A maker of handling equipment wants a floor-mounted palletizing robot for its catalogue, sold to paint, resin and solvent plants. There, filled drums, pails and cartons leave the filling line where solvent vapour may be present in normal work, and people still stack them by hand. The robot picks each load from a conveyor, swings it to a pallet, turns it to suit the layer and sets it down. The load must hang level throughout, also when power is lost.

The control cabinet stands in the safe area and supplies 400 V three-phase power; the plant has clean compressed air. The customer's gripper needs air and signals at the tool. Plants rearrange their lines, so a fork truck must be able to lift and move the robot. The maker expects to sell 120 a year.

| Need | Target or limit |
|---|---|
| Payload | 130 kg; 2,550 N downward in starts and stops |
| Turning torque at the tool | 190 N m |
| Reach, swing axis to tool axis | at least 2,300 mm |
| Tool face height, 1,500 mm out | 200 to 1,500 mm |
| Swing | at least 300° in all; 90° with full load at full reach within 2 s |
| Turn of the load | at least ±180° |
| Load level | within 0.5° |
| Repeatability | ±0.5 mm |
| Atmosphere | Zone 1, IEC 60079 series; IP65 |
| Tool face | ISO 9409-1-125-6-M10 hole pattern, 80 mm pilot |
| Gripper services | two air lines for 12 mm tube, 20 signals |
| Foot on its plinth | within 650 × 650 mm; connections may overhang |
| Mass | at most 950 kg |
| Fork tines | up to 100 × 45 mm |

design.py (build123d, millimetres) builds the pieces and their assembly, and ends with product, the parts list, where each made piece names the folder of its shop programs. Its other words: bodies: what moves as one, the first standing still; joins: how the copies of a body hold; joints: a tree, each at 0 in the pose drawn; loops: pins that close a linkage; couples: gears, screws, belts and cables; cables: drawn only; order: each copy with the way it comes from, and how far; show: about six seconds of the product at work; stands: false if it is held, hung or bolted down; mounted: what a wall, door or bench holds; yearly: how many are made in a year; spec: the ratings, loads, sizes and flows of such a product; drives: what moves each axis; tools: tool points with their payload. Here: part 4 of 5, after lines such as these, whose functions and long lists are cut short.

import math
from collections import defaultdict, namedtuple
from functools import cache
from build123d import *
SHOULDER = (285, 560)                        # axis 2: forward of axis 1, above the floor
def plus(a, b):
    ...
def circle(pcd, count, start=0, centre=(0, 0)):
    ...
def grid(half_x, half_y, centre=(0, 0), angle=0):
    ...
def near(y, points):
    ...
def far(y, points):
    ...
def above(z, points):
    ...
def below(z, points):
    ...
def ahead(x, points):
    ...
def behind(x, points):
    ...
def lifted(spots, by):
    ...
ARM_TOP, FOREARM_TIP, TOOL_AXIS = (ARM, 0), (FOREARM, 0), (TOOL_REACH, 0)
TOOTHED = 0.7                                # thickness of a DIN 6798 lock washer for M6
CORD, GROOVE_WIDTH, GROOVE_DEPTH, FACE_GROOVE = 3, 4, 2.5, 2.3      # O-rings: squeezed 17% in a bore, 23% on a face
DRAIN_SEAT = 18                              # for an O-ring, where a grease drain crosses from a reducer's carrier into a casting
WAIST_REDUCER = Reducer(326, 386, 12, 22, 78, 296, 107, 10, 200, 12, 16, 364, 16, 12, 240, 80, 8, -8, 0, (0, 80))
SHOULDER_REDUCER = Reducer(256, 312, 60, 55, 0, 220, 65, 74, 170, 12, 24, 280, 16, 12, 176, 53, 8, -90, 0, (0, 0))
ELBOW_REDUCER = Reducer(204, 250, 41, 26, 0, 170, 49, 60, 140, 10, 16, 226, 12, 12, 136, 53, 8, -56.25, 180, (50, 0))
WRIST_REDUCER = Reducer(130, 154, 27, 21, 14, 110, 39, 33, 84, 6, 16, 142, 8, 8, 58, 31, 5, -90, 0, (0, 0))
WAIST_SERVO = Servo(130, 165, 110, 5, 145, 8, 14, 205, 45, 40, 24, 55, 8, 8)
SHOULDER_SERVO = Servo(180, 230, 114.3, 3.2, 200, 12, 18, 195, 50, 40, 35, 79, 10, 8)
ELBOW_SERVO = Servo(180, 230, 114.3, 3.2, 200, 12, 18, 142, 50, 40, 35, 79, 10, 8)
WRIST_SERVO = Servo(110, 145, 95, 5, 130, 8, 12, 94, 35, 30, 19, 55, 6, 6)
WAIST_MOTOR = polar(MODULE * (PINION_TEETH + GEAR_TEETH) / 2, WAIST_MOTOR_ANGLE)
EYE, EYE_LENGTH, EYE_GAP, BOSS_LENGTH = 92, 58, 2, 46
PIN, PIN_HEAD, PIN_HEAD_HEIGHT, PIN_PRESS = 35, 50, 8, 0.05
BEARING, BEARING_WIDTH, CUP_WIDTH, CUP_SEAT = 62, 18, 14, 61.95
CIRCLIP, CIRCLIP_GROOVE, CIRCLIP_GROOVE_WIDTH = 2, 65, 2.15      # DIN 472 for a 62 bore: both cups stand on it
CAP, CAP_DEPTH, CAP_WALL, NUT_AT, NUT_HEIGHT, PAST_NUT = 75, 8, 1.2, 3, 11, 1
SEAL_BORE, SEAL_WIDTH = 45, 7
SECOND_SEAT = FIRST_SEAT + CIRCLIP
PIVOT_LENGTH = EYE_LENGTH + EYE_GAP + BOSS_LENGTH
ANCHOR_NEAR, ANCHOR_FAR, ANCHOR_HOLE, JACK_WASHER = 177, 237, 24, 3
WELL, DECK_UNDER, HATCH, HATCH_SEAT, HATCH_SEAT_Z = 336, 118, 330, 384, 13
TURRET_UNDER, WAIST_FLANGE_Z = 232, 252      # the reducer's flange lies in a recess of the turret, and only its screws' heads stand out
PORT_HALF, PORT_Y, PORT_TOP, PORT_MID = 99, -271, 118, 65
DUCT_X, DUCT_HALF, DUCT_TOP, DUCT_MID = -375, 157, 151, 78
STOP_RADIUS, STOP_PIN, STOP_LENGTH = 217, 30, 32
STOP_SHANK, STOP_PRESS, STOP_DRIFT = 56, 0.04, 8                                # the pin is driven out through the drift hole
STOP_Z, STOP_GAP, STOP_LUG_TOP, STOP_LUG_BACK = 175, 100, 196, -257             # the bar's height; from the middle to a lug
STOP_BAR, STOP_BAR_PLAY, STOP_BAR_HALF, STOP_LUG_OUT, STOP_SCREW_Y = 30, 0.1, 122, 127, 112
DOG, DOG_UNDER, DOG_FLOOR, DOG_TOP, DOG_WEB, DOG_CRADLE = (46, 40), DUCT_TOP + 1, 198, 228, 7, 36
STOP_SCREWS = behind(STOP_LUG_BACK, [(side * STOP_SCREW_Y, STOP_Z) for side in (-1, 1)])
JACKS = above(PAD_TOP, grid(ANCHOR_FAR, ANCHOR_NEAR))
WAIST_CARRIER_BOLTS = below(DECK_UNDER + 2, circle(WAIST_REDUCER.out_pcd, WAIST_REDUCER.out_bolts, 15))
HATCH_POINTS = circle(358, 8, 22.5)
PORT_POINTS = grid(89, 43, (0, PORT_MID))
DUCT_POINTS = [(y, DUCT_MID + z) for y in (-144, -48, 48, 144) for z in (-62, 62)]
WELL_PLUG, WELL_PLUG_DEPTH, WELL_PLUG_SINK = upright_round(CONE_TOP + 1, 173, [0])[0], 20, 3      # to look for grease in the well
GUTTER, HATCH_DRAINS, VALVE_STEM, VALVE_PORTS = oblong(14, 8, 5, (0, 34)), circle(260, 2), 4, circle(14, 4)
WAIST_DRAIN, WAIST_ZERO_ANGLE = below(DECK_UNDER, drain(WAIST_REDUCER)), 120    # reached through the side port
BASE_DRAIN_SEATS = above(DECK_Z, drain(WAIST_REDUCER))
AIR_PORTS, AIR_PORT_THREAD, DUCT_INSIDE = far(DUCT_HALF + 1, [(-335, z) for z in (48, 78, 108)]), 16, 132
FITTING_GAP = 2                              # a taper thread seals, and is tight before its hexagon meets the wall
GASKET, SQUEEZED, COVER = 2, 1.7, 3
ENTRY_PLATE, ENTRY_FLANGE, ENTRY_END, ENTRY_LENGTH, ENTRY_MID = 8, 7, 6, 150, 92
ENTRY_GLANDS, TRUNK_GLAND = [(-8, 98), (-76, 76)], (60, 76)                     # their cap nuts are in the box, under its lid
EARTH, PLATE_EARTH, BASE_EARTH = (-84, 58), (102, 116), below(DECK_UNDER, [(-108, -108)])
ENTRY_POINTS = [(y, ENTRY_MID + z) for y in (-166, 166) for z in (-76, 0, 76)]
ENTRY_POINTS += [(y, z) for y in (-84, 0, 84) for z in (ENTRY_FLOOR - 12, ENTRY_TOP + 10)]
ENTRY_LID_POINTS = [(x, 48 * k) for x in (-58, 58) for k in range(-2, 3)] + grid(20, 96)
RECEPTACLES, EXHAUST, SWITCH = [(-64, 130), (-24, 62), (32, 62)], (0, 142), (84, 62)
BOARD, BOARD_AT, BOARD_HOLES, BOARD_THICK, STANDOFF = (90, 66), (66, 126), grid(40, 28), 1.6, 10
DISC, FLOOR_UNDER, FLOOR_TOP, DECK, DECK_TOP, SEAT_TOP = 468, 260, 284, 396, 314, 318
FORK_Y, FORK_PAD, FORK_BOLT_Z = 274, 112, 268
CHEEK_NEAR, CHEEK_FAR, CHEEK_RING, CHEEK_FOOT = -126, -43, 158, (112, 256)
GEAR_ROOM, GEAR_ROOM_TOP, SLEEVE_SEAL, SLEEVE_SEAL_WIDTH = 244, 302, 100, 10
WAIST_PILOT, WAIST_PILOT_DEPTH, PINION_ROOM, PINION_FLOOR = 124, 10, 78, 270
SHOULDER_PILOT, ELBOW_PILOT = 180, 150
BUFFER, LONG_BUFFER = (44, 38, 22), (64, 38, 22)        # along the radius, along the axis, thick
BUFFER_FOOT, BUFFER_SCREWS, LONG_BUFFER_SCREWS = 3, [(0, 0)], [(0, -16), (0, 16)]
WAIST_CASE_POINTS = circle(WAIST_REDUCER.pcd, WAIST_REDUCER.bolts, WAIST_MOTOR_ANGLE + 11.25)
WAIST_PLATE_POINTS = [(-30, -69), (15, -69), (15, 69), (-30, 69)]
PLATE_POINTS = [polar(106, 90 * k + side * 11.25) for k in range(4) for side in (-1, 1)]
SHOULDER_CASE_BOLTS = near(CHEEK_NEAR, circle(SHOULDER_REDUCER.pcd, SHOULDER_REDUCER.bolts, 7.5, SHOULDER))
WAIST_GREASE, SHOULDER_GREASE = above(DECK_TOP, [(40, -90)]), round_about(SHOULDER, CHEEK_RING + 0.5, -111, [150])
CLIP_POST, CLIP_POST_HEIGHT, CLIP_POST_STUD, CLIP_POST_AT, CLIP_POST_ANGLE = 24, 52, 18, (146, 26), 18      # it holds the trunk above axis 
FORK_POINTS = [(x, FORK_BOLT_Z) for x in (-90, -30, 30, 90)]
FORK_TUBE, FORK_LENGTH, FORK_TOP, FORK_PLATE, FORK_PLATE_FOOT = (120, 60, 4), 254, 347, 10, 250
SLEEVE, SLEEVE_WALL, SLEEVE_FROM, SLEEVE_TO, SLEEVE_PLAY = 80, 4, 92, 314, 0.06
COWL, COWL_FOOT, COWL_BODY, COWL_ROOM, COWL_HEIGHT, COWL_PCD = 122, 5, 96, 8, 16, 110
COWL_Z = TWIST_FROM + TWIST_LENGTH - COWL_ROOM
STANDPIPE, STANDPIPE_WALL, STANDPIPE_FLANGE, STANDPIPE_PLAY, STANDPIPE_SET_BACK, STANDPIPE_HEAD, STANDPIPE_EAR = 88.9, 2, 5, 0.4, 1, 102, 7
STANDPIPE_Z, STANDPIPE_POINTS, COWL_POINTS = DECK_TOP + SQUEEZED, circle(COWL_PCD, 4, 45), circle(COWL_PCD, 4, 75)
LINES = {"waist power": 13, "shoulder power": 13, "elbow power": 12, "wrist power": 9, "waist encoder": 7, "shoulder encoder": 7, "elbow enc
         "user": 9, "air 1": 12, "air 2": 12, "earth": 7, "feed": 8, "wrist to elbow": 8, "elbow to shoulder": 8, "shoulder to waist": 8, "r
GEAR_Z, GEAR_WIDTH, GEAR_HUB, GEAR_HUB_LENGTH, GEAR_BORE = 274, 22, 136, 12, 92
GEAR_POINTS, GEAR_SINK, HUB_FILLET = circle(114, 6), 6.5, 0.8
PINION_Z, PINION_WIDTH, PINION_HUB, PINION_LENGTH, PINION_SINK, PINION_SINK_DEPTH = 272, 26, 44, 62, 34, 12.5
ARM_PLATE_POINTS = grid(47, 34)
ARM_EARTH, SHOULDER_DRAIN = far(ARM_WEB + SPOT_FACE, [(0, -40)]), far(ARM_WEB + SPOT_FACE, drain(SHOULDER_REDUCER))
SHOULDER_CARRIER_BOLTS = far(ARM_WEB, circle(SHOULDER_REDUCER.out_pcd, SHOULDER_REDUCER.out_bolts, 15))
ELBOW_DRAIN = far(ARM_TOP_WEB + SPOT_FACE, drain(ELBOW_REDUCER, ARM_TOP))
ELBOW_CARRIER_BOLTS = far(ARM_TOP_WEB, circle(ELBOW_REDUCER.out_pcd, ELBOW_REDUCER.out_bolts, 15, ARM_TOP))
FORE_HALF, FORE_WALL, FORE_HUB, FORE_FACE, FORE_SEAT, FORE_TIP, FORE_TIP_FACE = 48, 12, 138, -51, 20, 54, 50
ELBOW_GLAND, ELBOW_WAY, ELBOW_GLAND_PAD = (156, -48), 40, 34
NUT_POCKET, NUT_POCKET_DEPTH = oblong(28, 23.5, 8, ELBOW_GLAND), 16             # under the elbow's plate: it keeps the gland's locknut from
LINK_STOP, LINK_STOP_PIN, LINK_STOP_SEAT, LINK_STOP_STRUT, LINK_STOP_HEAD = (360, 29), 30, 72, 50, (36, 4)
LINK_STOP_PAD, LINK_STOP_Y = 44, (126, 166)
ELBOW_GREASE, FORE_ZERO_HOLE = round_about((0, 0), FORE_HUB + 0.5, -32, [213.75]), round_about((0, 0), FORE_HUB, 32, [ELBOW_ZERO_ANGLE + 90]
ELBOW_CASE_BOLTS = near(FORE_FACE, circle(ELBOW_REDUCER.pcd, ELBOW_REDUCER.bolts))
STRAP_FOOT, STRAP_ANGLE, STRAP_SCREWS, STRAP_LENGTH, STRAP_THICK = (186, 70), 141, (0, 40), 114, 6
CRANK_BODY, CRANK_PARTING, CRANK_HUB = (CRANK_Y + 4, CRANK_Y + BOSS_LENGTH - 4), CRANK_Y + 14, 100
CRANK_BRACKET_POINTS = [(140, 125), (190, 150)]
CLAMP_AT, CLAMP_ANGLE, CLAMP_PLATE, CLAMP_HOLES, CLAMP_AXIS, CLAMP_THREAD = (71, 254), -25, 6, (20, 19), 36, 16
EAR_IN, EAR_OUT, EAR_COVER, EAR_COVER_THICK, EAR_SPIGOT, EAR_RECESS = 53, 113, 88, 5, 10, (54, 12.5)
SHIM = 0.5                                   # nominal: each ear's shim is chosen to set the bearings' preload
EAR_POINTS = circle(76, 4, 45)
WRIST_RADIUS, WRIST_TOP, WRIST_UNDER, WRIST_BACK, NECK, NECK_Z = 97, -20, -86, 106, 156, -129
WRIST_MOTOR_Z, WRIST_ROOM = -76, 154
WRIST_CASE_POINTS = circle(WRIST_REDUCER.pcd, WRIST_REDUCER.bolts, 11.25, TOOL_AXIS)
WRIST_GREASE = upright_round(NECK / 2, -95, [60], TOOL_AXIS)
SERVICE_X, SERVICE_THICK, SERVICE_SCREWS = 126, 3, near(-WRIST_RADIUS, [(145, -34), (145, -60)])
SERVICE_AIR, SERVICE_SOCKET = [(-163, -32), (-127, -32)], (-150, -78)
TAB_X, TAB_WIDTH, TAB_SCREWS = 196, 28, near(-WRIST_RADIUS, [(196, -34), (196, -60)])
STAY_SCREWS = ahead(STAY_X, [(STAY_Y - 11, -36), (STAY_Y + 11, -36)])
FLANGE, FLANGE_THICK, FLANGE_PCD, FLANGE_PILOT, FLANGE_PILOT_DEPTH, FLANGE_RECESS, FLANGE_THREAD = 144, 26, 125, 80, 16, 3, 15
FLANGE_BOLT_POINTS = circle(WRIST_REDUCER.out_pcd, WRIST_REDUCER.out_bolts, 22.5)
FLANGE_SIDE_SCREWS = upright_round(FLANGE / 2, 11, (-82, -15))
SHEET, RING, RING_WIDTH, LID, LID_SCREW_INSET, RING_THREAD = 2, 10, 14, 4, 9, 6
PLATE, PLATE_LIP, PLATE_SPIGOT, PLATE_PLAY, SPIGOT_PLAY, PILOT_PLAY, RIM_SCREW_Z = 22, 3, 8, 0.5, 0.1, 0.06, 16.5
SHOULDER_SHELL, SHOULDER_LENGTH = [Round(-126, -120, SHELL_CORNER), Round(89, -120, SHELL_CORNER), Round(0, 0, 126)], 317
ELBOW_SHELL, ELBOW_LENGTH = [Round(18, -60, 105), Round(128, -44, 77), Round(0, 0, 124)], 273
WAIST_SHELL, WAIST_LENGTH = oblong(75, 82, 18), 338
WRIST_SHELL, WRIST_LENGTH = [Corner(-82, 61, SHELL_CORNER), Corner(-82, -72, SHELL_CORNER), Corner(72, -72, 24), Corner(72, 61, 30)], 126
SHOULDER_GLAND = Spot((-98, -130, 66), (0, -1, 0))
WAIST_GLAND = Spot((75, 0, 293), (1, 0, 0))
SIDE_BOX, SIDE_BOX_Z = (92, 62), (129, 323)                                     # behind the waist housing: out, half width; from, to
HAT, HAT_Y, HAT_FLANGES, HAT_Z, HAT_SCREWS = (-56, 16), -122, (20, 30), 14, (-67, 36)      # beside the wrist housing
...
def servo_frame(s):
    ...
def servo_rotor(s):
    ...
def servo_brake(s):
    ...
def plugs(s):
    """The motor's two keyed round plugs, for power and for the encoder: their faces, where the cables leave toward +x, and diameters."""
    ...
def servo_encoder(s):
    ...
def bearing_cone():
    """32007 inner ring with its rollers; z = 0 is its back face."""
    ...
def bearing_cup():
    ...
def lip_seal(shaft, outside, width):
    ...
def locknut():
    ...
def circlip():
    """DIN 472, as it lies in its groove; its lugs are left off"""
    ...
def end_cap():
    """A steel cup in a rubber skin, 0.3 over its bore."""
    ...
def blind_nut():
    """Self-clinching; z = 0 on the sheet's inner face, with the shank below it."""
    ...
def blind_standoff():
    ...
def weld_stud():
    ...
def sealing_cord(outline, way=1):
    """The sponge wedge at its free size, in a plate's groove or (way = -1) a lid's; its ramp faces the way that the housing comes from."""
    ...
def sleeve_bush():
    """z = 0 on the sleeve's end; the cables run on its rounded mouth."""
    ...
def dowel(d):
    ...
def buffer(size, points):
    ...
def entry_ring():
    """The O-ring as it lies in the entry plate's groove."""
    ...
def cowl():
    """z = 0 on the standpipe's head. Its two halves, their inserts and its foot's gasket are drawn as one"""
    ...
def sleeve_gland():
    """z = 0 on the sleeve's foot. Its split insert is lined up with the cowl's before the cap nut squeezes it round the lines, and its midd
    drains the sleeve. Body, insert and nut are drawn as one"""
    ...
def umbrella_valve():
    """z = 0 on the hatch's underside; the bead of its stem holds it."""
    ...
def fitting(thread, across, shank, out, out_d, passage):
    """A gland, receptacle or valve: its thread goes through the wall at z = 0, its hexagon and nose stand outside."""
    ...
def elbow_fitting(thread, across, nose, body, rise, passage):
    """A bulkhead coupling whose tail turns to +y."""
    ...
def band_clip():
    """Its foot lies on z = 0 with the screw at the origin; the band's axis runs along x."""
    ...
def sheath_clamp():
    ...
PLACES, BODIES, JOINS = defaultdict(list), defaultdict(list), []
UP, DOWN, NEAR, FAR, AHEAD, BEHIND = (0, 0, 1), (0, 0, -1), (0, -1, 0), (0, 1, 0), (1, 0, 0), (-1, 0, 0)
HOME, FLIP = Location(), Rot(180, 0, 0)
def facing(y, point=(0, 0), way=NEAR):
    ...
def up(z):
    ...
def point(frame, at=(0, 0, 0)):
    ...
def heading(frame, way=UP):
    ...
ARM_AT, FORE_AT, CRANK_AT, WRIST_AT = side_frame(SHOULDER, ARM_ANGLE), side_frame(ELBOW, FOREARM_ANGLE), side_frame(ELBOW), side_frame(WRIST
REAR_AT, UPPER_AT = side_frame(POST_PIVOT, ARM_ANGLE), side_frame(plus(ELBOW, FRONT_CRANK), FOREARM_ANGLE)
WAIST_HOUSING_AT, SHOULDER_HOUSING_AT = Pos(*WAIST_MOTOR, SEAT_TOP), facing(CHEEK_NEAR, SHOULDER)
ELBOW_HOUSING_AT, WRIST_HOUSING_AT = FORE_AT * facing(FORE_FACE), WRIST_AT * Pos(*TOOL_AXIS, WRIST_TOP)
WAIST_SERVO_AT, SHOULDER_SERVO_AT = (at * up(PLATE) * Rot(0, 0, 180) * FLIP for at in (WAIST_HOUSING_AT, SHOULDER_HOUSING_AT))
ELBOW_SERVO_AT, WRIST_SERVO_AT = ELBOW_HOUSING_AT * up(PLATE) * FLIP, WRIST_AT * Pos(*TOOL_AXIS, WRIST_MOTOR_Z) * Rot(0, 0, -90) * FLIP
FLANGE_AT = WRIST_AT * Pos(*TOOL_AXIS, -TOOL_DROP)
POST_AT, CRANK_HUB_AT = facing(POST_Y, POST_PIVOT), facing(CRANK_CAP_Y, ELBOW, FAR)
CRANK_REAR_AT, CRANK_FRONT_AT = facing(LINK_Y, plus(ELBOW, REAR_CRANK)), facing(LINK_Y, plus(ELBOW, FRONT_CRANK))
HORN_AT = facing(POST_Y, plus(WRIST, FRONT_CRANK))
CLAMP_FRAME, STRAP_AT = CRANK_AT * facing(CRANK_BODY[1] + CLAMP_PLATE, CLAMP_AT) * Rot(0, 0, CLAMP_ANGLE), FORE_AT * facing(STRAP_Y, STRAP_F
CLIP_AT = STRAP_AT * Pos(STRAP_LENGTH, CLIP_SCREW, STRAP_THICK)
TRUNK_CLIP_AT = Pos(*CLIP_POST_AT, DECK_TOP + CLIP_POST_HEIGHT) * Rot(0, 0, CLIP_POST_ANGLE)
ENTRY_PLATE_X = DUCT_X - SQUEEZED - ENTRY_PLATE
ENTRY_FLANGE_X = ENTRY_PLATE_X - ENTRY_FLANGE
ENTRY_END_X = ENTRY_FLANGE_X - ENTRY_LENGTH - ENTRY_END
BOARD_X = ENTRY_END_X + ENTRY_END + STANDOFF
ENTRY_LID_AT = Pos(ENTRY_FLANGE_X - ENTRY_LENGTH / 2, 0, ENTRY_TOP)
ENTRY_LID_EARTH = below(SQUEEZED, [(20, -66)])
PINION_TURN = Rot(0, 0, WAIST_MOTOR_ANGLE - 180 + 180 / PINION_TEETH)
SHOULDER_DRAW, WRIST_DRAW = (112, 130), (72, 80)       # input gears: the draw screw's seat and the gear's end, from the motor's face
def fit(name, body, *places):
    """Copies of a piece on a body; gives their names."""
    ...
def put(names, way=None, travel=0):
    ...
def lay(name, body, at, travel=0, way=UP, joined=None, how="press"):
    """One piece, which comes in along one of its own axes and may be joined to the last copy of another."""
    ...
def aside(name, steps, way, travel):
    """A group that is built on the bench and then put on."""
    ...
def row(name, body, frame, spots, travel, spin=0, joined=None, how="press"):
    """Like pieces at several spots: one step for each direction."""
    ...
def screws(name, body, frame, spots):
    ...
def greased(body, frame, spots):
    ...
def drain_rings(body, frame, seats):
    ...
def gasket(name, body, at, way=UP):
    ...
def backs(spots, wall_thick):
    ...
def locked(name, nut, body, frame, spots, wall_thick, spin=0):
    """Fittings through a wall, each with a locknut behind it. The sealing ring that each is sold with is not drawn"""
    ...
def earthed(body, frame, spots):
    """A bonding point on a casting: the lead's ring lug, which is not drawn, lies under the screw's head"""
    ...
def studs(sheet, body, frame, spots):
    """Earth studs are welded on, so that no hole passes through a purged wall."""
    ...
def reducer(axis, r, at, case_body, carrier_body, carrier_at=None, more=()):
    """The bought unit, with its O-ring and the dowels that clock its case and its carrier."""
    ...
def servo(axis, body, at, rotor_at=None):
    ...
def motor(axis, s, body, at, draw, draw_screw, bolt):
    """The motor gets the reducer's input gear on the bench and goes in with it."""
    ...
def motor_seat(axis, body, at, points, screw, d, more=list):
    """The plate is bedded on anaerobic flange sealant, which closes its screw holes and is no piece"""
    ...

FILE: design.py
def ringed_housing(axis, body, at, length, rim, lid_spots, more=lambda: []):
    steps = (lay(f"{axis} housing", body, at) + studs(f"{axis} housing", body, at, HOUSING_EARTHS[axis])
             + lay(f"{axis} ring", body, at * up(length - RING), 10, UP, f"{axis} housing", "weld") + more())
    lid = lay(f"{axis} lid", body, at * up(length + SQUEEZED)) + studs(f"{axis} lid", body, at, LID_EARTHS[axis])
    return (aside(f"{axis.lower()} housing", steps, heading(at), length) + screws("Sealing screw M5x10", body, at, rim) + gasket(f"{axis} gasket", body, at * up(length))
            + aside(f"{axis.lower()} lid", lid, heading(at), 20) + screws("Black button screw M4x10", body, at, above(length + SQUEEZED + LID, lid_spots)))


def bearing(at, eye, eye_body, pin_body, way, travel):
    cup, cone = fit("Bearing cup", eye_body, at), fit("Bearing cone", pin_body, at)
    JOINS.append([cup[0], eye + "-1", "press"])
    return put(cup + cone, heading(at, way), travel)


def eye_fittings(at, eye, eye_body, pin_body):
    """The circlip, two bearings back to back on it, the seal, and the ring that it runs on. The spacer between the cones sets their preload, and the nut is torqued home on it."""
    return (lay("Circlip", eye_body, at * up(-SECOND_SEAT), 36, UP, eye, "snap") + bearing(at * up(-NUT_AT - NUT_HEIGHT) * FLIP, eye, eye_body, pin_body, DOWN, 34)
            + lay("Cone spacer", pin_body, at * up(-SECOND_SEAT), 30, DOWN) + bearing(at * up(-SECOND_SEAT - BEARING_WIDTH), eye, eye_body, pin_body, DOWN, 30)
            + lay("Pivot seal", eye_body, at * up(-EYE_LENGTH), 10, DOWN, eye) + lay("Seal ring", pin_body, at * up(PIN_SEAT), 14, DOWN))


def pivot_pin(at, eye, body):
    """It is pressed into its casting on the bench."""
    return lay("Pivot pin", body, at, PIVOT_LENGTH + 30, DOWN, eye)


def pivot_closed(at, eye, eye_body, pin_body):
    return lay("Pivot nut", pin_body, at * up(-NUT_AT - NUT_HEIGHT), 16) + lay("End cap", eye_body, at, 12, UP, eye)


def build_waist():
    at = Pos(0, 0, WAIST_FLANGE_Z) * FLIP
    steps = (lay("Base", "base", HOME) + row("Jack screw M16x60", "base", HOME, lifted(JACKS, 28), 64) + row("Washer M16", "base", HOME, JACKS, 32)
             + row("Nut M16", "base", HOME, lifted(JACKS, JACK_WASHER), 32) + screws("Plug M10x10", "base", HOME, lifted([WELL_PLUG], -WELL_PLUG_SINK)))
    steps += earthed("base", HOME, BASE_EARTH) + screws("Plug M10x10", "base", HOME, WAIST_DRAIN) + drain_rings("base", HOME, BASE_DRAIN_SEATS)
    for ports in (AIR_PORTS, backs(AIR_PORTS, DUCT_HALF + 1 - DUCT_INSIDE)):
        steps += row("Purge fitting", "base", HOME, lifted(ports[:1], FITTING_GAP), 14) + row("Air fitting", "base", HOME, lifted(ports[1:], FITTING_GAP), 14)
    steps += lay("Stop dog", "base", Pos(-STOP_RADIUS, 0, 0), 60)
    for spot in near(-DOG[1] / 2, [(-STOP_RADIUS, STOP_Z)]) + far(DOG[1] / 2, [(-STOP_RADIUS, STOP_Z)]):
        steps += put(fit("Crush tube", "base", place(spot)), UP, 60)
    steps += lay("Stop bar", "base", facing(0, (-STOP_RADIUS, STOP_Z)), 2 * STOP_LUG_OUT) + screws("Set screw M8x25", "base", HOME, lifted(STOP_SCREWS, -STOP_BAR_PLAY / 2))
    gearing = (reducer("Waist", WAIST_REDUCER, at, "turret", "base", more=fit("Waist input gear", "centre gear", at)) + lay("Cable sleeve", "base", HOME, 190, UP, "Waist reducer carrier", "glue")
               + lay("Sleeve gland", "base", up(SLEEVE_FROM) * FLIP, 30)
               + lay("Centre gear", "centre gear", up(GEAR_Z), 70) + screws("Cap screw M6x35", "centre gear", up(GEAR_Z), above(GEAR_WIDTH - GEAR_SINK, GEAR_POINTS)))
    turret = (lay("Turret", "turret", HOME) + lay("Sleeve seal", "turret", up(GEAR_ROOM_TOP - 2 + SLEEVE_SEAL_WIDTH) * FLIP, 90, UP, "Turret") + aside("waist reducer", gearing, DOWN, 100)
              + screws("Painted cap screw M12x40", "turret", HOME, below(WAIST_FLANGE_Z - WAIST_REDUCER.thick, WAIST_CASE_POINTS))
              + lay("Stop pin", "turret", place(STOP_SEAT[0]), STOP_SHANK + 4, UP, "Turret")
              + eye_fittings(POST_AT, "Turret", "turret", "rear link") + greased("turret", HOME, WAIST_GREASE) + greased("turret", HOME, SHOULDER_GREASE)
              + lay("Clip post", "turret", Pos(*CLIP_POST_AT, DECK_TOP), CLIP_POST_STUD + 2) + lay("Band clip", "turret", TRUNK_CLIP_AT, 10)
              + screws("Button screw M6x12", "turret", TRUNK_CLIP_AT, above(2, [(0, 0)])))
    steps += aside("turret", turret, UP, 180) + screws("Cap screw M16x50", "base", HOME, WAIST_CARRIER_BOLTS) + lay("Sleeve bush", "base", up(SLEEVE_TO), 30, UP, "Cable sleeve")
    standpipe = (lay("Standpipe", "turret", up(STANDPIPE_Z + STANDPIPE_SET_BACK)) + lay("Standpipe foot", "turret", up(STANDPIPE_Z), 10, DOWN, "Standpipe", "weld")
                 + lay("Standpipe head", "turret", up(COWL_Z - STANDPIPE_FLANGE), 10, UP, "Standpipe", "weld"))
    steps += (gasket("Standpipe gasket", "turret", up(DECK_TOP)) + aside("standpipe", standpipe, UP, 20)
              + screws("Cap screw M4x12", "turret", up(STANDPIPE_Z), above(STANDPIPE_FLANGE, STANDPIPE_POINTS)))
    steps += lay("Sleeve cowl", "turret", up(COWL_Z), 20) + screws("Button screw M4x10", "turret", up(COWL_Z), above(COWL_FOOT, COWL_POINTS))
    at, pinion_at = WAIST_HOUSING_AT, Pos(*WAIST_MOTOR, PINION_Z) * PINION_TURN
    drive = (servo("Waist", "turret", WAIST_SERVO_AT, at * up(PLATE) * PINION_TURN * FLIP) + lay("Waist pinion", "waist rotor", pinion_at, 60, DOWN)
             + lay("Shaft washer", "waist rotor", pinion_at * up(PINION_SINK_DEPTH - 3), 16, DOWN) + screws("Cap screw M8x20", "waist rotor", pinion_at, below(PINION_SINK_DEPTH - 3, [(0, 0)])))
    steps += (motor_seat("Waist", "turret", at, WAIST_PLATE_POINTS, "Cap screw M6x25", 6) + aside("waist motor", drive, UP, 80)
              + screws("Cap screw M8x30", "turret", WAIST_SERVO_AT, below(-WAIST_SERVO.flange, circle(WAIST_SERVO.pcd, 4, 45))))
    housing = (lay("Waist housing", "turret", at) + lay("Side box", "turret", at, 20, BEHIND, "Waist housing", "weld")
               + lay("Side box end", "turret", at * up(SIDE_BOX_Z[0]), 10, DOWN, "Side box", "weld") + lay("Side box end", "turret", at * up(SIDE_BOX_Z[1] - SHEET), 10, UP, "Side box", "weld")
               + studs("Waist housing", "turret", at, HOUSING_EARTHS["Waist"]) + locked("Gland M40", "Locknut M40", "turret", at, [WAIST_GLAND], SHEET))
    JOINS.extend([f"Side box end-{k}", "Waist housing-1", "weld"] for k in (1, 2))
    lid = lay("Waist lid", "turret", at) + lay("Waist cord", "turret", at * up(WAIST_LENGTH + PLATE_LIP) * FLIP, 20)
    return (steps + aside("waist housing", housing, UP, 300) + screws("Sealing screw M5x10", "turret", at, WAIST_RIM)
            + aside("waist lid", lid, UP, 30) + screws("Sealing screw M5x10", "turret", at, WAIST_LID_RIM))


def build_shoulder():
    at = SHOULDER_HOUSING_AT
    gearing = reducer("Shoulder", SHOULDER_REDUCER, facing(CHEEK_FAR, SHOULDER, FAR), "turret", "lower arm", ARM_AT * facing(CHEEK_FAR, way=FAR))
    arm = (lay("Lower arm", "lower arm", ARM_AT) + pivot_pin(CRANK_HUB_AT, "Lower arm", "lower arm") + row("Buffer", "lower arm", ARM_AT, SHORT_PADS, 10)
           + row("Long buffer", "lower arm", ARM_AT, LONG_PADS, 10) + screws("Button screw M6x12", "lower arm", ARM_AT, lifted(BUFFER_THREADS, BUFFER_FOOT))
           + earthed("lower arm", ARM_AT, ARM_EARTH) + screws("Plug M10x10", "lower arm", ARM_AT, SHOULDER_DRAIN + ELBOW_DRAIN) + drain_rings("lower arm", ARM_AT, ARM_DRAIN_SEATS))
    for plane in ARM_PLATE_PLANES:
        arm += lay("Arm plate", "lower arm", ARM_AT * plane.location, 10) + screws("Button screw M4x10", "lower arm", ARM_AT * plane.location, above(SHEET, ARM_PLATE_POINTS))
    return (aside("shoulder reducer", gearing, FAR, 80) + screws("Painted cap screw M12x90", "turret", HOME, lifted(SHOULDER_CASE_BOLTS, -13))
            + aside("lower arm", arm, FAR, 100) + screws("Cap screw M16x50", "lower arm", ARM_AT, SHOULDER_CARRIER_BOLTS)
            + motor_seat("Shoulder", "turret", at, PLATE_POINTS, "Cap screw M8x25", 8)
            + motor("Shoulder", SHOULDER_SERVO, "turret", SHOULDER_SERVO_AT, SHOULDER_DRAW, "Cap screw M8x50", "Cap screw M12x35")
            + ringed_housing("Shoulder", "turret", at, SHOULDER_LENGTH, SHOULDER_RIM, SHOULDER_LID_POINTS, lambda: locked("Gland M40", "Locknut M40", "turret", at, [SHOULDER_GLAND], SHEET)))


def build_elbow():
    at = ELBOW_HOUSING_AT
    gearing = reducer("Elbow", ELBOW_REDUCER, FORE_AT * facing(FORE_SEAT, way=FAR), "forearm", "lower arm", ARM_AT * facing(FORE_SEAT, ARM_TOP, FAR))
    stop_at = FORE_AT * facing(0, LINK_STOP, FAR)
    forearm = lay("Forearm", "forearm", FORE_AT)
    stop = put(fit("Link stop", "forearm", stop_at)) + lay("Link stop pad", "forearm", stop_at * up(LINK_STOP_Y[0]), LINK_STOP_TOP - LINK_STOP_FOOT, DOWN, "Link stop")
    JOINS.append(["Link stop-1", "Forearm-1", "press"])
    forearm += (aside("link stop", stop, FAR, LINK_STOP_SEAT + 4) + greased("forearm", FORE_AT, ELBOW_GREASE) + aside("elbow reducer", gearing, FAR, 100)
                + screws("Cap screw M10x80", "forearm", FORE_AT, lifted(ELBOW_CASE_BOLTS, -11)))
    return (aside("forearm", forearm, NEAR, 60) + screws("Cap screw M12x45", "lower arm", ARM_AT, ELBOW_CARRIER_BOLTS)
            + motor_seat("Elbow", "forearm", at, PLATE_POINTS, "Cap screw M8x25", 8, lambda: locked("Gland M40", "Locknut M40", "forearm", at, above(PLATE, [ELBOW_GLAND]), PLATE - NUT_POCKET_DEPTH))
            + motor("Elbow", ELBOW_SERVO, "forearm", ELBOW_SERVO_AT, SHOULDER_DRAW, "Cap screw M8x50", "Cap screw M12x35")
            + lay("Sheath strap", "forearm", STRAP_AT, 10) + screws("Button screw M6x16", "forearm", STRAP_AT, above(STRAP_THICK, [(s, 0) for s in STRAP_SCREWS]))
            + lay("Band clip", "forearm", CLIP_AT, 10) + screws("Button screw M6x8", "forearm", CLIP_AT, above(2, [(0, 0)]))
            + ringed_housing("Elbow", "forearm", at, ELBOW_LENGTH, ELBOW_RIM, ELBOW_LID_POINTS))

def build_wrist():
    r, at, reducer_at = WRIST_REDUCER, WRIST_HOUSING_AT, WRIST_AT * Pos(*TOOL_AXIS, NECK_Z) * FLIP
    ears = WRIST_AT * facing(0), WRIST_AT * facing(0, way=FAR)
    cover = (lay("Wrist foot", "wrist", at * up(SQUEEZED)) + lay("Wrist housing", "wrist", at, 10, UP, "Wrist foot", "weld")
             + row("Blind nut M4", "wrist", at, backs(HAT_LOW + STAY_TOP, SHEET), 6, joined="Wrist housing") + studs("Wrist housing", "wrist", at, HOUSING_EARTHS["Wrist"]))
    box = (lay("Wrist box flange", "wrist", at * facing(WRIST_NEAR - SQUEEZED)) + lay("Wrist box", "wrist", at, 10, NEAR, "Wrist box flange", "weld")
           + lay("Wrist box floor", "wrist", at * up(HAT_Z), 10, DOWN, "Wrist box", "weld") + lay("Wrist box top", "wrist", at * up(WRIST_LENGTH - SHEET), 10, UP, "Wrist box", "weld")
           + lay("Wrist tab", "wrist", WRIST_AT * facing(-WRIST_RADIUS), 10, UP, "Wrist box floor", "weld") + row("Gland M32", "wrist", at, above(WRIST_LENGTH, [WRIST_GLAND]), 20)
           + [{"put": fit("Locknut M32", "wrist", at * place(below(WRIST_LENGTH - SHEET, [WRIST_GLAND])[0])), "path": [[0, 0, -40], [0, 60, 0]]}])
    JOINS.extend([f"Wrist box {end}-1", "Wrist box flange-1", "weld"] for end in ("floor", "top"))
    lid = lay("Wrist lid", "wrist", at) + lay("Wrist cord", "wrist", at * up(WRIST_LENGTH + PLATE_LIP), 20, DOWN)
    service = (lay("Service bracket", "wrist", WRIST_AT, 20, NEAR) + screws("Cap screw M6x12", "wrist", WRIST_AT, lifted(SERVICE_SCREWS, SERVICE_THICK))
               + locked("Air elbow", "Locknut M20", "wrist", WRIST_AT, behind(SERVICE_X, SERVICE_AIR), SERVICE_THICK, 180)
               + locked("Signal socket", "Locknut M20", "wrist", WRIST_AT, behind(SERVICE_X, [SERVICE_SOCKET]), SERVICE_THICK, 180))
    wrist = (lay("Wrist", "wrist", WRIST_AT) + eye_fittings(HORN_AT, "Wrist", "wrist", "upper link") + greased("wrist", WRIST_AT, WRIST_GREASE)
             + aside("wrist reducer", reducer("Wrist", r, reducer_at, "wrist", "flange") + screws("Plug M10x10", "flange", reducer_at, above(r.face + 2, [r.drain])), DOWN, 40)
             + screws("Painted cap screw M6x35", "wrist", WRIST_AT, below(NECK_Z - r.thick, WRIST_CASE_POINTS))
             + lay("Tool flange", "flange", FLANGE_AT, 10, DOWN) + screws("Cap screw M8x20", "flange", FLANGE_AT, below(FLANGE_PILOT_DEPTH, FLANGE_BOLT_POINTS))
             + screws("Cap screw M6x8", "flange", FLANGE_AT, FLANGE_SIDE_SCREWS) + gasket("Wrist gasket", "wrist", at)
             + lay("Wrist motor ring", "wrist", WRIST_AT * Pos(*TOOL_AXIS, WRIST_MOTOR_Z - FACE_GROOVE / 2), 70)
             + motor("Wrist", WRIST_SERVO, "wrist", WRIST_SERVO_AT, WRIST_DRAW, "Cap screw M6x30", "Cap screw M8x25")
             + [{"group": "wrist cover", "steps": cover}, {"put": ["@wrist cover"], "path": [[0, 0, 112], [0, -200, 0]]}]
             + screws("Button screw M5x16", "wrist", WRIST_AT, lifted(WRIST_FOOT_SCREWS, SQUEEZED + WRIST_FOOT))
             + gasket("Wrist box gasket", "wrist", at * facing(WRIST_NEAR)) + aside("wrist box", box, NEAR, 30)
             + screws("Cap screw M4x10", "wrist", at, lifted(HAT_LOW, SQUEEZED + HAT_FLANGE)) + screws("Cap screw M6x12", "wrist", WRIST_AT, lifted(TAB_SCREWS, 3))
             + lay("Wrist stay", "wrist", WRIST_AT * facing(0), 20, AHEAD) + screws("Button screw M5x10", "wrist", WRIST_AT, lifted(STAY_SCREWS, SHEET))
             + screws("Cap screw M4x8", "wrist", at, lifted(STAY_TOP, SHEET)) + aside("wrist lid", lid, UP, 30)
             + screws("Sealing screw M4x12", "wrist", at, lifted(HAT_TOP, SQUEEZED + HAT_FLANGE)) + screws("Sealing screw M4x10", "wrist", at, WRIST_LID_RIM))
    for ear in ears:
        wrist += (lay("Pivot seal", "wrist", ear * up(EAR_IN + 2), 64, UP, "Wrist") + lay("Wrist spacer", "forearm", ear * up(FORE_TIP_FACE), 70)
                  + bearing(ear * up(EAR_BEARING), "Wrist", "wrist", "forearm", UP, 32))
    steps = aside("wrist", wrist, AHEAD, 150) + lay("Wrist pin", "forearm", ears[0], 240)
    steps += [step for ear in ears for step in lay("Shim", "wrist", ear * up(WRIST_PIN_GRIP), 14)] + lay("Pivot nut", "forearm", ears[1] * up(WRIST_PIN_GRIP), 14)
    for ear in ears:
        steps += lay("Ear cover", "wrist", ear * up(EAR_OUT), 14) + screws("Painted button screw M5x12", "wrist", ear, above(EAR_OUT + EAR_COVER_THICK, EAR_POINTS))
    return steps + service


def build_links():
    bracket_at = CRANK_AT * facing(CRANK_BODY[1] + CLAMP_PLATE)
    rear = lay("Rear link", "rear link", REAR_AT) + pivot_pin(POST_AT, "Rear link", "rear link") + eye_fittings(CRANK_REAR_AT, "Rear link", "rear link", "crank")
    upper = lay("Upper link", "upper link", UPPER_AT) + pivot_pin(HORN_AT, "Upper link", "upper link") + eye_fittings(CRANK_FRONT_AT, "Upper link", "upper link", "crank")
    crank = (lay("Crank", "crank", CRANK_AT) + pivot_pin(CRANK_REAR_AT, "Crank", "crank") + pivot_pin(CRANK_FRONT_AT, "Crank", "crank")
             + eye_fittings(CRANK_HUB_AT, "Crank", "crank", "lower arm") + lay("Sheath bracket", "crank", bracket_at, 10, DOWN)
             + screws("Cap screw M8x20", "crank", bracket_at, below(0, CRANK_BRACKET_POINTS)) + lay("Sheath clamp", "crank", CLAMP_FRAME, 10, DOWN)
             + screws("Button screw M6x20", "crank", CLAMP_FRAME, above(CLAMP_PLATE, grid(*CLAMP_HOLES))))
    return (aside("rear link", rear, FAR, 80) + pivot_closed(POST_AT, "Turret", "turret", "rear link")
            + aside("upper link", upper, FAR, 80) + pivot_closed(HORN_AT, "Wrist", "wrist", "upper link")
            + aside("crank", crank, FAR, 80) + pivot_closed(CRANK_HUB_AT, "Crank", "crank", "lower arm")
            + pivot_closed(CRANK_REAR_AT, "Rear link", "rear link", "crank") + pivot_closed(CRANK_FRONT_AT, "Upper link", "upper link", "crank"))


def build_covers():
    at, holes = lambda x: ENDWISE.offset(x).location, [plus(BOARD_AT, p) for p in BOARD_HOLES]
    end = (lay("Entry end", "base", at(ENTRY_END_X)) + studs("Entry end", "base", HOME, behind(ENTRY_END_X, [EARTH]) + ahead(ENTRY_END_X + ENTRY_END, [EARTH]))
           + [{**step, "from": list(BEHIND)} for step in row("Blind standoff", "base", HOME, ahead(ENTRY_END_X, holes), 20, joined="Entry end")]
           + lay("Entry box", "base", at(ENTRY_END_X + ENTRY_END), 20, UP, "Entry end", "weld") + lay("Entry top", "base", ENTRY_LID_AT * up(-RING), 10, UP, "Entry box", "weld")
           + lay("Entry flange", "base", at(ENTRY_FLANGE_X), 10, UP, "Entry box", "weld")
           + locked("Power receptacle", "Locknut M50", "base", HOME, behind(ENTRY_END_X, RECEPTACLES[:1]), ENTRY_END)
           + locked("Signal receptacle", "Locknut M32", "base", HOME, behind(ENTRY_END_X, RECEPTACLES[1:2]), ENTRY_END)
           + locked("User receptacle", "Locknut M25", "base", HOME, behind(ENTRY_END_X, RECEPTACLES[2:]), ENTRY_END)
           + locked("Exhaust valve", "Locknut M16", "base", HOME, behind(ENTRY_END_X, [EXHAUST]), ENTRY_END)
           + locked("Pressure switch", "Locknut M16", "base", HOME, behind(ENTRY_END_X, [SWITCH]), ENTRY_END)
           + lay("Backup board", "base", at(BOARD_X) * Pos(BOARD_AT), 150) + screws("Cap screw M3x8", "base", HOME, ahead(BOARD_X + BOARD_THICK, holes)))
    plate = (lay("Entry plate", "base", at(ENTRY_PLATE_X)) + studs("Entry plate", "base", HOME, behind(ENTRY_PLATE_X, [PLATE_EARTH]) + ahead(ENTRY_PLATE_X + ENTRY_PLATE, [PLATE_EARTH]))
             + locked("Gland M40", "Locknut M40", "base", HOME, behind(ENTRY_PLATE_X, ENTRY_GLANDS), ENTRY_PLATE)
             + locked("Gland M50", "Locknut M50", "base", HOME, behind(ENTRY_PLATE_X, [TRUNK_GLAND]), ENTRY_PLATE))
    JOINS.extend(["Entry top-1", other, "weld"] for other in ("Entry end-1", "Entry flange-1"))
    lid = lay("Entry lid", "base", ENTRY_LID_AT * up(SQUEEZED)) + studs("Entry lid", "base", ENTRY_LID_AT, ENTRY_LID_EARTH)
    hatch_z = HATCH_SEAT_Z - SQUEEZED - COVER
    hatch = lay("Hatch", "base", up(hatch_z)) + [step for p in HATCH_DRAINS for step in lay("Drain valve", "base", Pos(*p, hatch_z), 10, DOWN, "Hatch", "snap")]
    steps = (gasket("Duct gasket", "base", at(DUCT_X - SQUEEZED), DOWN) + aside("entry plate", plate, BEHIND, 40)
             + screws("Countersunk screw M6x20", "base", HOME, behind(ENTRY_PLATE_X, DUCT_POINTS)) + lay("Entry O-ring", "base", at(ENTRY_PLATE_X + FACE_GROOVE / 2), 10, DOWN)
             + aside("entry box", end, BEHIND, 30) + screws("Button screw M5x12", "base", HOME, behind(ENTRY_FLANGE_X, ENTRY_POINTS))
             + gasket("Entry gasket", "base", ENTRY_LID_AT) + aside("entry lid", lid, UP, 20) + screws("Button screw M4x10", "base", ENTRY_LID_AT, above(SQUEEZED + LID, ENTRY_LID_POINTS))
             + gasket("Hatch gasket", "base", up(hatch_z + COVER), DOWN) + aside("hatch", hatch, DOWN, 16) + screws("Button screw M6x16", "base", HOME, below(hatch_z, HATCH_POINTS))
             + gasket("Port gasket", "base", facing(PORT_Y)) + lay("Port cover", "base", facing(PORT_Y - SQUEEZED), 10)
             + screws("Button screw M5x16", "base", HOME, near(PORT_Y - SQUEEZED - COVER, PORT_POINTS)))
    for side, turn in (("near", HOME), ("far", Rot(0, 0, 180))):
        pocket = (lay("Fork plate", "turret", turn * facing(-FORK_Y))
                  + lay("Fork pocket", "turret", turn * Pos(0, -FORK_Y - FORK_PLATE - FORK_TUBE[0] / 2, FORK_TOP - FORK_TUBE[1] / 2), 10, NEAR, "Fork plate", "weld"))
        steps += aside(f"{side} fork pocket", pocket, heading(turn, NEAR), 30) + screws("Cap screw M12x30", "turret", turn, near(-FORK_Y - FORK_PLATE, FORK_POINTS))
    return steps


BODIES["base"] = []
ORDER = build_waist() + build_shoulder() + build_elbow() + build_wrist() + build_links() + build_covers()


def copies(name, shape):
    return [at * shape for at in PLACES[name]]


if __name__ == "__main__":
    assembly = Compound(children=[
        *copies("Base", make_base()),  # Base
        *copies("Jack screw M16x60", set_screw(16, 60)),  # Jack screw M16x60
        *copies("Washer M16", tube(17, 30, 0, JACK_WASHER)),  # Washer M16
        *copies("Nut M16", nut(16, 24, 14.8)),  # Nut M16
        *copies("Plug M10x10", set_screw(10, 10)),  # Plug M10x10
        *copies("Toothed washer", tube(6.4, 11, 0, TOOTHED)),  # Toothed washer
        *copies("Cap screw M6x12", cap_screw(6, 12)),  # Cap screw M6x12
        *copies("Purge fitting", fitting(AIR_PORT_THREAD, 19, 12, 18, 16, 8)),  # Purge fitting
        *copies("Air fitting", fitting(AIR_PORT_THREAD, 22, 12, 20, 20, 12)),  # Air fitting
        *copies("Stop dog", make_stop_dog()),  # Stop dog
        *copies("Crush tube", make_crush_tube()),  # Crush tube
        *copies("Stop bar", make_stop_bar()),  # Stop bar
        *copies("Set screw M8x25", set_screw(8, 25)),  # Set screw M8x25
        *copies("Waist input gear", waist_input()),  # Waist input gear
        *copies("Waist reducer case", reducer_case(WAIST_REDUCER, [(x, -y) for x, y in WAIST_CASE_POINTS], False)),  # Waist reducer case
        *copies("Waist reducer carrier", reducer_carrier(WAIST_REDUCER, 15)),  # Waist reducer carrier
        *copies("Waist main bearing", reducer_bearing(WAIST_REDUCER)),  # Waist main bearing
        *copies("Waist O-ring", o_ring(WAIST_REDUCER.body - 2 * GROOVE_DEPTH)),  # Waist O-ring
        *copies("Dowel 8x20", dowel(8)),  # Dowel 8x20
        *copies("Cable sleeve", make_cable_sleeve()),  # Cable sleeve
        *copies("Sleeve gland", sleeve_gland()),  # Sleeve gland
        *copies("Sleeve bush", sleeve_bush()),  # Sleeve bush
        *copies("Centre gear", make_centre_gear()),  # Centre gear
        *copies("Cap screw M6x35", cap_screw(6, 35)),  # Cap screw M6x35
        *copies("Turret", make_turret()),  # Turret
        *copies("Sleeve seal", lip_seal(SLEEVE, SLEEVE_SEAL, SLEEVE_SEAL_WIDTH)),  # Sleeve seal
        *copies("Cap screw M12x45", cap_screw(12, 45)),  # Cap screw M12x45
        *copies("Painted cap screw M12x40", cap_screw(12, 40)),  # Painted cap screw M12x40
        *copies("Stop pin", make_stop_pin()),  # Stop pin
        *copies("Circlip", circlip()),  # Circlip
        *copies("Bearing cup", bearing_cup()),  # Bearing cup
        *copies("Bearing cone", bearing_cone()),  # Bearing cone
        *copies("Cone spacer", tube(PIN, SEAL_BORE, 0, CIRCLIP)),  # Cone spacer
        *copies("Pivot seal", lip_seal(SEAL_BORE, BEARING, SEAL_WIDTH)),  # Pivot seal
        *copies("Seal ring", make_seal_ring()),  # Seal ring
        *copies("Grease nipple", fitting(10, 11, 8, 15, 6.5, 0)),  # Grease nipple
        *copies("Clip post", make_clip_post()),  # Clip post
        *copies("Band clip", band_clip()),  # Band clip
        *copies("Button screw M6x12", button_screw(6, 12)),  # Button screw M6x12
        *copies("Cap screw M16x50", cap_screw(16, 50)),  # Cap screw M16x50
        *copies("Standpipe gasket", make_standpipe_gasket()),  # Standpipe gasket
        *copies("Standpipe", make_standpipe()),  # Standpipe
        *copies("Standpipe foot", make_standpipe_foot()),  # Standpipe foot
        *copies("Standpipe head", make_standpipe_head()),  # Standpipe head
        *copies("Cap screw M4x12", cap_screw(4, 12)),  # Cap screw M4x12
        *copies("Sleeve cowl", cowl()),  # Sleeve cowl
        *copies("Waist motor", servo_frame(WAIST_SERVO)),  # Waist motor
        *copies("Waist brake", servo_brake(WAIST_SERVO)),  # Waist brake
        *copies("Waist encoder", servo_encoder(WAIST_SERVO)),  # Waist encoder
        *copies("Waist rotor", servo_rotor(WAIST_SERVO)),  # Waist rotor
        *copies("Waist pinion", make_waist_pinion()),  # Waist pinion
        *copies("Shaft washer", tube(8.4, 32, 0, 3)),  # Shaft washer
        *copies("Cap screw M8x20", cap_screw(8, 20)),  # Cap screw M8x20
        *copies("Waist plate", make_waist_plate()),  # Waist plate
        *copies("Waist spigot ring", o_ring(WAIST_PILOT - 2 * GROOVE_DEPTH)),  # Waist spigot ring
        *copies("Cap screw M6x25", cap_screw(6, 25)),  # Cap screw M6x25
        *copies("Waist cord", sealing_cord(WAIST_SHELL)),  # Waist cord
        *copies("Waist motor ring", o_ring(face_ring(WAIST_SERVO))),  # Waist motor ring
        *copies("Cap screw M8x30", cap_screw(8, 30)),  # Cap screw M8x30
        *copies("Waist housing", make_waist_housing()),  # Waist housing
        *copies("Side box", make_side_box()),  # Side box
        *copies("Side box end", make_side_box_end()),  # Side box end
        *copies("Gland M40", fitting(40, 46, 14, 24, 44, GLAND_BORE[40])),  # Gland M40
        *copies("Locknut M40", nut(40, 46, 5)),  # Locknut M40
        *copies("Locknut M32", nut(32, 36, 5)),  # Locknut M32
        *copies("Waist lid", make_waist_lid()),  # Waist lid
        *copies("Sealing screw M5x10", button_screw(5, 10)),  # Sealing screw M5x10
        *copies("Shoulder reducer case", reducer_case(SHOULDER_REDUCER, circle(SHOULDER_REDUCER.pcd, SHOULDER_REDUCER.bolts, 7.5), True)),  # Shoulder reducer case
        *copies("Shoulder reducer carrier", reducer_carrier(SHOULDER_REDUCER, 15)),  # Shoulder reducer carrier
        *copies("Shoulder main bearing", reducer_bearing(SHOULDER_REDUCER)),  # Shoulder main bearing
        *copies("Shoulder O-ring", o_ring(SHOULDER_REDUCER.body - 2 * GROOVE_DEPTH)),  # Shoulder O-ring
        *copies("Lower arm", make_lower_arm()),  # Lower arm
        *copies("Pivot pin", make_pivot_pin()),  # Pivot pin
        *copies("Buffer", buffer(BUFFER, BUFFER_SCREWS)),  # Buffer
        *copies("Long buffer", buffer(LONG_BUFFER, LONG_BUFFER_SCREWS)),  # Long buffer
        *copies("Arm plate", make_arm_plate()),  # Arm plate
        *copies("Button screw M4x10", button_screw(4, 10)),  # Button screw M4x10
        *copies("Painted cap screw M12x90", cap_screw(12, 90)),  # Painted cap screw M12x90
        *copies("Shoulder plate", make_shoulder_plate()),  # Shoulder plate
        *copies("Shoulder spigot ring", o_ring(SHOULDER_PILOT - 2 * GROOVE_DEPTH)),  # Shoulder spigot ring
        *copies("Cap screw M8x25", cap_screw(8, 25)),  # Cap screw M8x25
        *copies("Shoulder cord", sealing_cord(SHOULDER_SHELL)),  # Shoulder cord
        *copies("Shoulder motor ring", o_ring(face_ring(SHOULDER_SERVO))),  # Shoulder motor ring
        *copies("Shoulder motor", servo_frame(SHOULDER_SERVO)),  # Shoulder motor
        *copies("Shoulder brake", servo_brake(SHOULDER_SERVO)),  # Shoulder brake
        *copies("Shoulder encoder", servo_encoder(SHOULDER_SERVO)),  # Shoulder encoder
        *copies("Shoulder rotor", servo_rotor(SHOULDER_SERVO)),  # Shoulder rotor
        *copies("Shoulder input gear", input_gear(SHOULDER_SERVO, SHOULDER_REDUCER, *SHOULDER_DRAW)),  # Shoulder input gear
        *copies("Cap screw M8x50", cap_screw(8, 50)),  # Cap screw M8x50
        *copies("Cap screw M12x35", cap_screw(12, 35)),  # Cap screw M12x35
        *copies("Shoulder housing", make_shoulder_housing()),  # Shoulder housing
        *copies("Shoulder ring", make_shoulder_ring()),  # Shoulder ring
        *copies("Shoulder gasket", make_shoulder_gasket()),  # Shoulder gasket
        *copies("Shoulder lid", make_shoulder_lid()),  # Shoulder lid
        *copies("Black button screw M4x10", button_screw(4, 10)),  # Black button screw M4x10
        *copies("Elbow reducer case", reducer_case(ELBOW_REDUCER, circle(ELBOW_REDUCER.pcd, ELBOW_REDUCER.bolts), True)),  # Elbow reducer case
        *copies("Elbow reducer carrier", reducer_carrier(ELBOW_REDUCER, 15)),  # Elbow reducer carrier
        *copies("Elbow main bearing", reducer_bearing(ELBOW_REDUCER)),  # Elbow main bearing
        *copies("Elbow O-ring", o_ring(ELBOW_REDUCER.body - 2 * GROOVE_DEPTH)),  # Elbow O-ring
        *copies("Forearm", make_forearm()),  # Forearm
        *copies("Link stop", make_link_stop()),  # Link stop
        *copies("Link stop pad", tube(LINK_STOP_PIN, LINK_STOP_PAD, 0, LINK_STOP_Y[1] - LINK_STOP_Y[0])),  # Link stop pad
        *copies("Cap screw M10x80", cap_screw(10, 80)),  # Cap screw M10x80
        *copies("Elbow plate", make_elbow_plate()),  # Elbow plate
        *copies("Elbow spigot ring", o_ring(ELBOW_PILOT - 2 * GROOVE_DEPTH)),  # Elbow spigot ring
        *copies("Elbow cord", sealing_cord(ELBOW_SHELL)),  # Elbow cord
        *copies("Elbow motor ring", o_ring(face_ring(ELBOW_SERVO))),  # Elbow motor ring
        *copies("Elbow motor", servo_frame(ELBOW_SERVO)),  # Elbow motor
        *copies("Elbow brake", servo_brake(ELBOW_SERVO)),  # Elbow brake
        *copies("Elbow encoder", servo_encoder(ELBOW_SERVO)),  # Elbow encoder
        *copies("Elbow rotor", servo_rotor(ELBOW_SERVO)),  # Elbow rotor
        *copies("Elbow input gear", input_gear(ELBOW_SERVO, ELBOW_REDUCER, *SHOULDER_DRAW)),  # Elbow input gear
        *copies("Sheath strap", make_sheath_strap()),  # Sheath strap
        *copies("Button screw M6x16", button_screw(6, 16)),  # Button screw M6x16
        *copies("Button screw M6x8", button_screw(6, 8)),  # Button screw M6x8
        *copies("Elbow housing", make_elbow_housing()),  # Elbow housing
        *copies("Elbow ring", make_elbow_ring()),  # Elbow ring

        *copies("Elbow gasket", make_elbow_gasket()),  # Elbow gasket
        *copies("Elbow lid", make_elbow_lid()),  # Elbow lid
        *copies("Wrist foot", make_wrist_foot()),  # Wrist foot
        *copies("Wrist housing", make_wrist_housing()),  # Wrist housing
        *copies("Blind nut M4", blind_nut()),  # Blind nut M4
        *copies("Wrist box flange", make_wrist_box_flange()),  # Wrist box flange
        *copies("Wrist box", make_wrist_box()),  # Wrist box
        *copies("Wrist box floor", make_wrist_box_floor()),  # Wrist box floor
        *copies("Wrist box top", make_wrist_box_top()),  # Wrist box top
        *copies("Wrist tab", make_wrist_tab()),  # Wrist tab
        *copies("Gland M32", fitting(32, 36, 10, 16, 34, GLAND_BORE[32])),  # Gland M32
        *copies("Locknut M25", nut(25, 30, 5)),  # Locknut M25
        *copies("Wrist lid", make_wrist_lid()),  # Wrist lid
        *copies("Wrist cord", sealing_cord(WRIST_SHELL, -1)),  # Wrist cord
        *copies("Service bracket", make_service_bracket()),  # Service bracket
        *copies("Air elbow", elbow_fitting(20, 24, 30, 20, 24, 12)),  # Air elbow
        *copies("Locknut M16", nut(16, 24, 8)),  # Locknut M16
        *copies("Signal socket", elbow_fitting(20, 24, 44, 22, 22, 12)),  # Signal socket
        *copies("Locknut M20", nut(20, 24, 5)),  # Locknut M20
        *copies("Wrist", make_wrist()),  # Wrist
        *copies("Wrist reducer case", reducer_case(WRIST_REDUCER, circle(WRIST_REDUCER.pcd, WRIST_REDUCER.bolts, 11.25), False)),  # Wrist reducer case
        *copies("Wrist reducer carrier", reducer_carrier(WRIST_REDUCER, 22.5)),  # Wrist reducer carrier
        *copies("Wrist main bearing", reducer_bearing(WRIST_REDUCER)),  # Wrist main bearing
        *copies("Wrist O-ring", o_ring(WRIST_REDUCER.body - 2 * GROOVE_DEPTH)),  # Wrist O-ring
        *copies("Dowel 5x12", dowel(5)),  # Dowel 5x12
        *copies("Painted cap screw M6x35", cap_screw(6, 35)),  # Painted cap screw M6x35
        *copies("Tool flange", make_tool_flange()),  # Tool flange
        *copies("Cap screw M6x8", cap_screw(6, 8)),  # Cap screw M6x8
        *copies("Wrist gasket", make_wrist_gasket()),  # Wrist gasket
        *copies("Wrist motor ring", o_ring(WRIST_SERVO.spigot)),  # Wrist motor ring
        *copies("Wrist motor", servo_frame(WRIST_SERVO)),  # Wrist motor
        *copies("Wrist brake", servo_brake(WRIST_SERVO)),  # Wrist brake
        *copies("Wrist encoder", servo_encoder(WRIST_SERVO)),  # Wrist encoder
        *copies("Wrist rotor", servo_rotor(WRIST_SERVO)),  # Wrist rotor
        *copies("Wrist input gear", input_gear(WRIST_SERVO, WRIST_REDUCER, *WRIST_DRAW)),  # Wrist input gear
        *copies("Cap screw M6x30", cap_screw(6, 30)),  # Cap screw M6x30
        *copies("Button screw M5x10", button_screw(5, 10)),  # Button screw M5x10
        *copies("Wrist box gasket", make_wrist_box_gasket()),  # Wrist box gasket
        *copies("Cap screw M4x10", cap_screw(4, 10)),  # Cap screw M4x10
        *copies("Wrist stay", make_wrist_stay()),  # Wrist stay
        *copies("Cap screw M4x8", cap_screw(4, 8)),  # Cap screw M4x8
        *copies("Sealing screw M4x12", cap_screw(4, 12)),  # Sealing screw M4x12
        *copies("Sealing screw M4x10", button_screw(4, 10)),  # Sealing screw M4x10
        *copies("Wrist pin", make_wrist_pin()),  # Wrist pin
        *copies("Wrist spacer", make_wrist_spacer()),  # Wrist spacer
        *copies("Shim", tube(50, BEARING - 0.2, 0, SHIM)),  # Shim
        *copies("Ear cover", make_ear_cover()),  # Ear cover
        *copies("Painted button screw M5x12", button_screw(5, 12)),  # Painted button screw M5x12
        *copies("Rear link", make_rear_link()),  # Rear link
        *copies("Crank", make_crank()),  # Crank
        *copies("Sheath bracket", make_sheath_bracket()),  # Sheath bracket
        *copies("Sheath clamp", sheath_clamp()),  # Sheath clamp
        *copies("Button screw M6x20", button_screw(6, 20)),  # Button screw M6x20
        *copies("Upper link", make_upper_link()),  # Upper link
        *copies("Pivot nut", locknut()),  # Pivot nut
        *copies("End cap", end_cap()),  # End cap
        *copies("Entry end", make_entry_end()),  # Entry end
        *copies("Earth stud", weld_stud()),  # Earth stud
        *copies("Earth nut", nut(6, 10, 5.2)),  # Earth nut
        *copies("Blind standoff", blind_standoff()),  # Blind standoff
        *copies("Entry box", make_entry_box()),  # Entry box
        *copies("Entry top", make_entry_top()),  # Entry top
        *copies("Entry flange", make_entry_flange()),  # Entry flange
        *copies("Power receptacle", fitting(50, 55, 16, 38, 52, 0)),  # Power receptacle
        *copies("Locknut M50", nut(50, 55, 5)),  # Locknut M50
        *copies("Signal receptacle", fitting(32, 41, 16, 30, 38, 0)),  # Signal receptacle
        *copies("User receptacle", fitting(25, 30, 14, 26, 30, 0)),  # User receptacle
        *copies("Exhaust valve", fitting(16, 30, 16, 40, 28, 10)),  # Exhaust valve
        *copies("Pressure switch", fitting(16, 27, 16, 44, 26, 0)),  # Pressure switch
        *copies("Backup board", make_backup_board()),  # Backup board
        *copies("Cap screw M3x8", cap_screw(3, 8)),  # Cap screw M3x8
        *copies("Entry plate", make_entry_plate()),  # Entry plate
        *copies("Gland M50", fitting(50, 55, 14, 28, 52, GLAND_BORE[50])),  # Gland M50
        *copies("Duct gasket", make_duct_gasket()),  # Duct gasket
        *copies("Countersunk screw M6x20", sunk_screw(6, 20)),  # Countersunk screw M6x20
        *copies("Drain O-ring", o_ring(DRAIN_SEAT - 2 * CORD)),  # Drain O-ring
        *copies("Entry O-ring", entry_ring()),  # Entry O-ring
        *copies("Button screw M5x12", button_screw(5, 12)),  # Button screw M5x12
        *copies("Entry gasket", make_entry_gasket()),  # Entry gasket
        *copies("Entry lid", make_entry_lid()),  # Entry lid
        *copies("Button screw M5x16", button_screw(5, 16)),  # Button screw M5x16
        *copies("Hatch gasket", make_hatch_gasket()),  # Hatch gasket
        *copies("Hatch", make_hatch()),  # Hatch
        *copies("Drain valve", umbrella_valve()),  # Drain valve
        *copies("Port gasket", make_port_gasket()),  # Port gasket
        *copies("Port cover", make_port_cover()),  # Port cover
        *copies("Fork plate", make_fork_plate()),  # Fork plate
        *copies("Fork pocket", make_fork_pocket()),  # Fork pocket
        *copies("Cap screw M12x30", cap_screw(12, 30)),  # Cap screw M12x30
    ])


# ================================================================ harness
Station = namedtuple("Station", "body at way")
# Loose torsion cables and tubes, with fabric wraps where they show; no wrap holds air. Each line is sealed in its own hole of a gland's split insert,
# which is closed round it after the plugs have passed. Lines, inserts and the keyed plugs behind the receptacles are drawn only, or not at all
BEND = 3.2                                   # least radius, in diameters


def via(body, frame, *points):
    """Places on a cable's way, in a body's frame: (x, y, z), or that and the way it heads there."""
    pairs = [p if len(p) == 2 else (p, None) for p in points]
    return [Station(body, Vector(point(frame, at)), way and Vector(heading(frame, way)).normalized()) for at, way in pairs]


def corners(frame, *points):
    return [Vector(point(frame, p)) for p in points]


def bent(body, r, ends):
    """A way along the straights between these corners, bent to the radius r at each."""
    ways = [(b - a).normalized() for a, b in zip(ends, ends[1:])]
    found = [Station(body, ends[0], ways[0])]
    for corner, before, after in zip(ends[1:], ways, ways[1:]):
        half = math.radians(before.get_angle(after)) / 2
        if half > 0.02:
            reach, crown = r * math.tan(half), (after - before).normalized() * r * (1 / math.cos(half) - 1)
            found += [Station(body, corner - before * reach, before), Station(body, corner + crown, (before + after).normalized()), Station(body, corner + after * reach, after)]
    return found + [Station(body, ends[-1], ways[-1])]


def headed(way):
    steps = [(b.at - a.at).normalized() for a, b in zip(way, way[1:])] or [way[0].way]
    return [Station(s.body, s.at, s.way or (before + after).normalized()) for s, before, after in zip(way, steps[:1] + steps, steps + steps[-1:])]


def backward(way):
    return [Station(s.body, s.at, -s.way) for s in headed(way)[::-1]]


def lane(way, across, aside_by):
    """One cable's place in a bundle, which doesn't twist."""
    found, side = [], Vector(FAR)
    for s in headed(way):
        side = (side - s.way * side.dot(s.way)).normalized()
        found.append(Station(s.body, s.at + side * across + s.way.cross(side) * aside_by, s.way))
    return found


def onward(line, way, lead, ends):
    """The line runs straight on by lead, and then round these corners."""
    return way + bent(way[-1].body, BEND * LINES[line], [way[-1].at, way[-1].at + way[-1].way * lead, *ends])[1:]


def linked(line, first, *others):
    """Stretches of a line, each led on to the next by two bends."""
    for second in others:
        a, b, leads = first[-1], second[0], [1, 1]
        for _ in range(20):
            between = b.at - b.way * leads[1] - a.at - a.way * leads[0]
            leads = [BEND * LINES[line] * math.tan(math.radians(between.get_angle(s.way)) / 2) + 0.5 for s in (a, b)]
        first = onward(line, first, leads[0], [b.at - b.way * leads[1], b.at])[:-1] + second
    return first


def round_corner(line, first, second, lead, corner, tail):
    """Two stretches of a line, led together round a corner: it runs straight on by lead, and comes in straight by tail."""
    end = second[0]
    return onward(line, first, lead, [Vector(corner), end.at - end.way * tail, end.at])[:-1] + second


def cable(d, way, finish="black rubber"):
    way = headed(way)
    apart = way[:1] + [b for a, b in zip(way, way[1:]) if (b.at - a.at).length > 1]
    return {"d": d, "finish": finish, "through": [[s.body, [round(v, 2) for v in s.at], [round(v, 3) for v in s.way]] for s in apart]}


def from_entry(spot, off=(0, 0), inside=16):
    return via("base", HOME, ((ENTRY_END_X + inside, *plus(spot, off)), AHEAD))


def through_plate(gland, off):
    return via("base", HOME, *[((x, *plus(gland, off)), AHEAD) for x in (ENTRY_PLATE_X - 28, DUCT_X + 8)])


def from_port(k):
    return via("base", HOME, ((AIR_PORTS[k].at[0], DUCT_INSIDE - FITTING_GAP - 12, AIR_PORTS[k].at[2]), NEAR))


def through_gland(frame, spot, outside, inside):
    return corners(frame, *[lifted([spot], by)[0].at for by in (outside, -inside)])


def into_gland(body, r, ends, frame, spot):
    """A bundle's way, whose last two stations lie before and behind a gland."""
    nose, inside = through_gland(frame, spot, 24, 14)
    way = bent(body, r, ends + [nose])
    return way + [Station(body, inside, way[-1].way)]


def spread(way, place_in_bundle):
    """A line lies close in the wrap, and apart from the others in the gland."""
    return lane(way, *place_in_bundle.wrapped)[:-2] + lane(way, *place_in_bundle.sealed)[-2:]


def at_plug(frame, s, k, lead):
    x, y, z = plugs(s)[k][0]
    return corners(frame, (x + lead, y, z), (x, y, z))


# Places in a bundle: (across, aside). Between the lines, and round them, an insert has 3 of rubber or more; the wrist's has 2.
IN_TRUNK = {"elbow power": (0, 0), **dict(zip(("air 1", "feed", "air 2", "elbow to shoulder", "elbow encoder", "wrist power", "wrist encoder", "user"), circle(27, 8, 10)))}
IN_TRUNK_GLAND = {"elbow power": (0, -9), "wrist power": (-11, 2), "user": (11, 2), "elbow encoder": (-5, 12), "wrist encoder": (5, 12)}
Lane = namedtuple("Lane", "wrapped sealed")
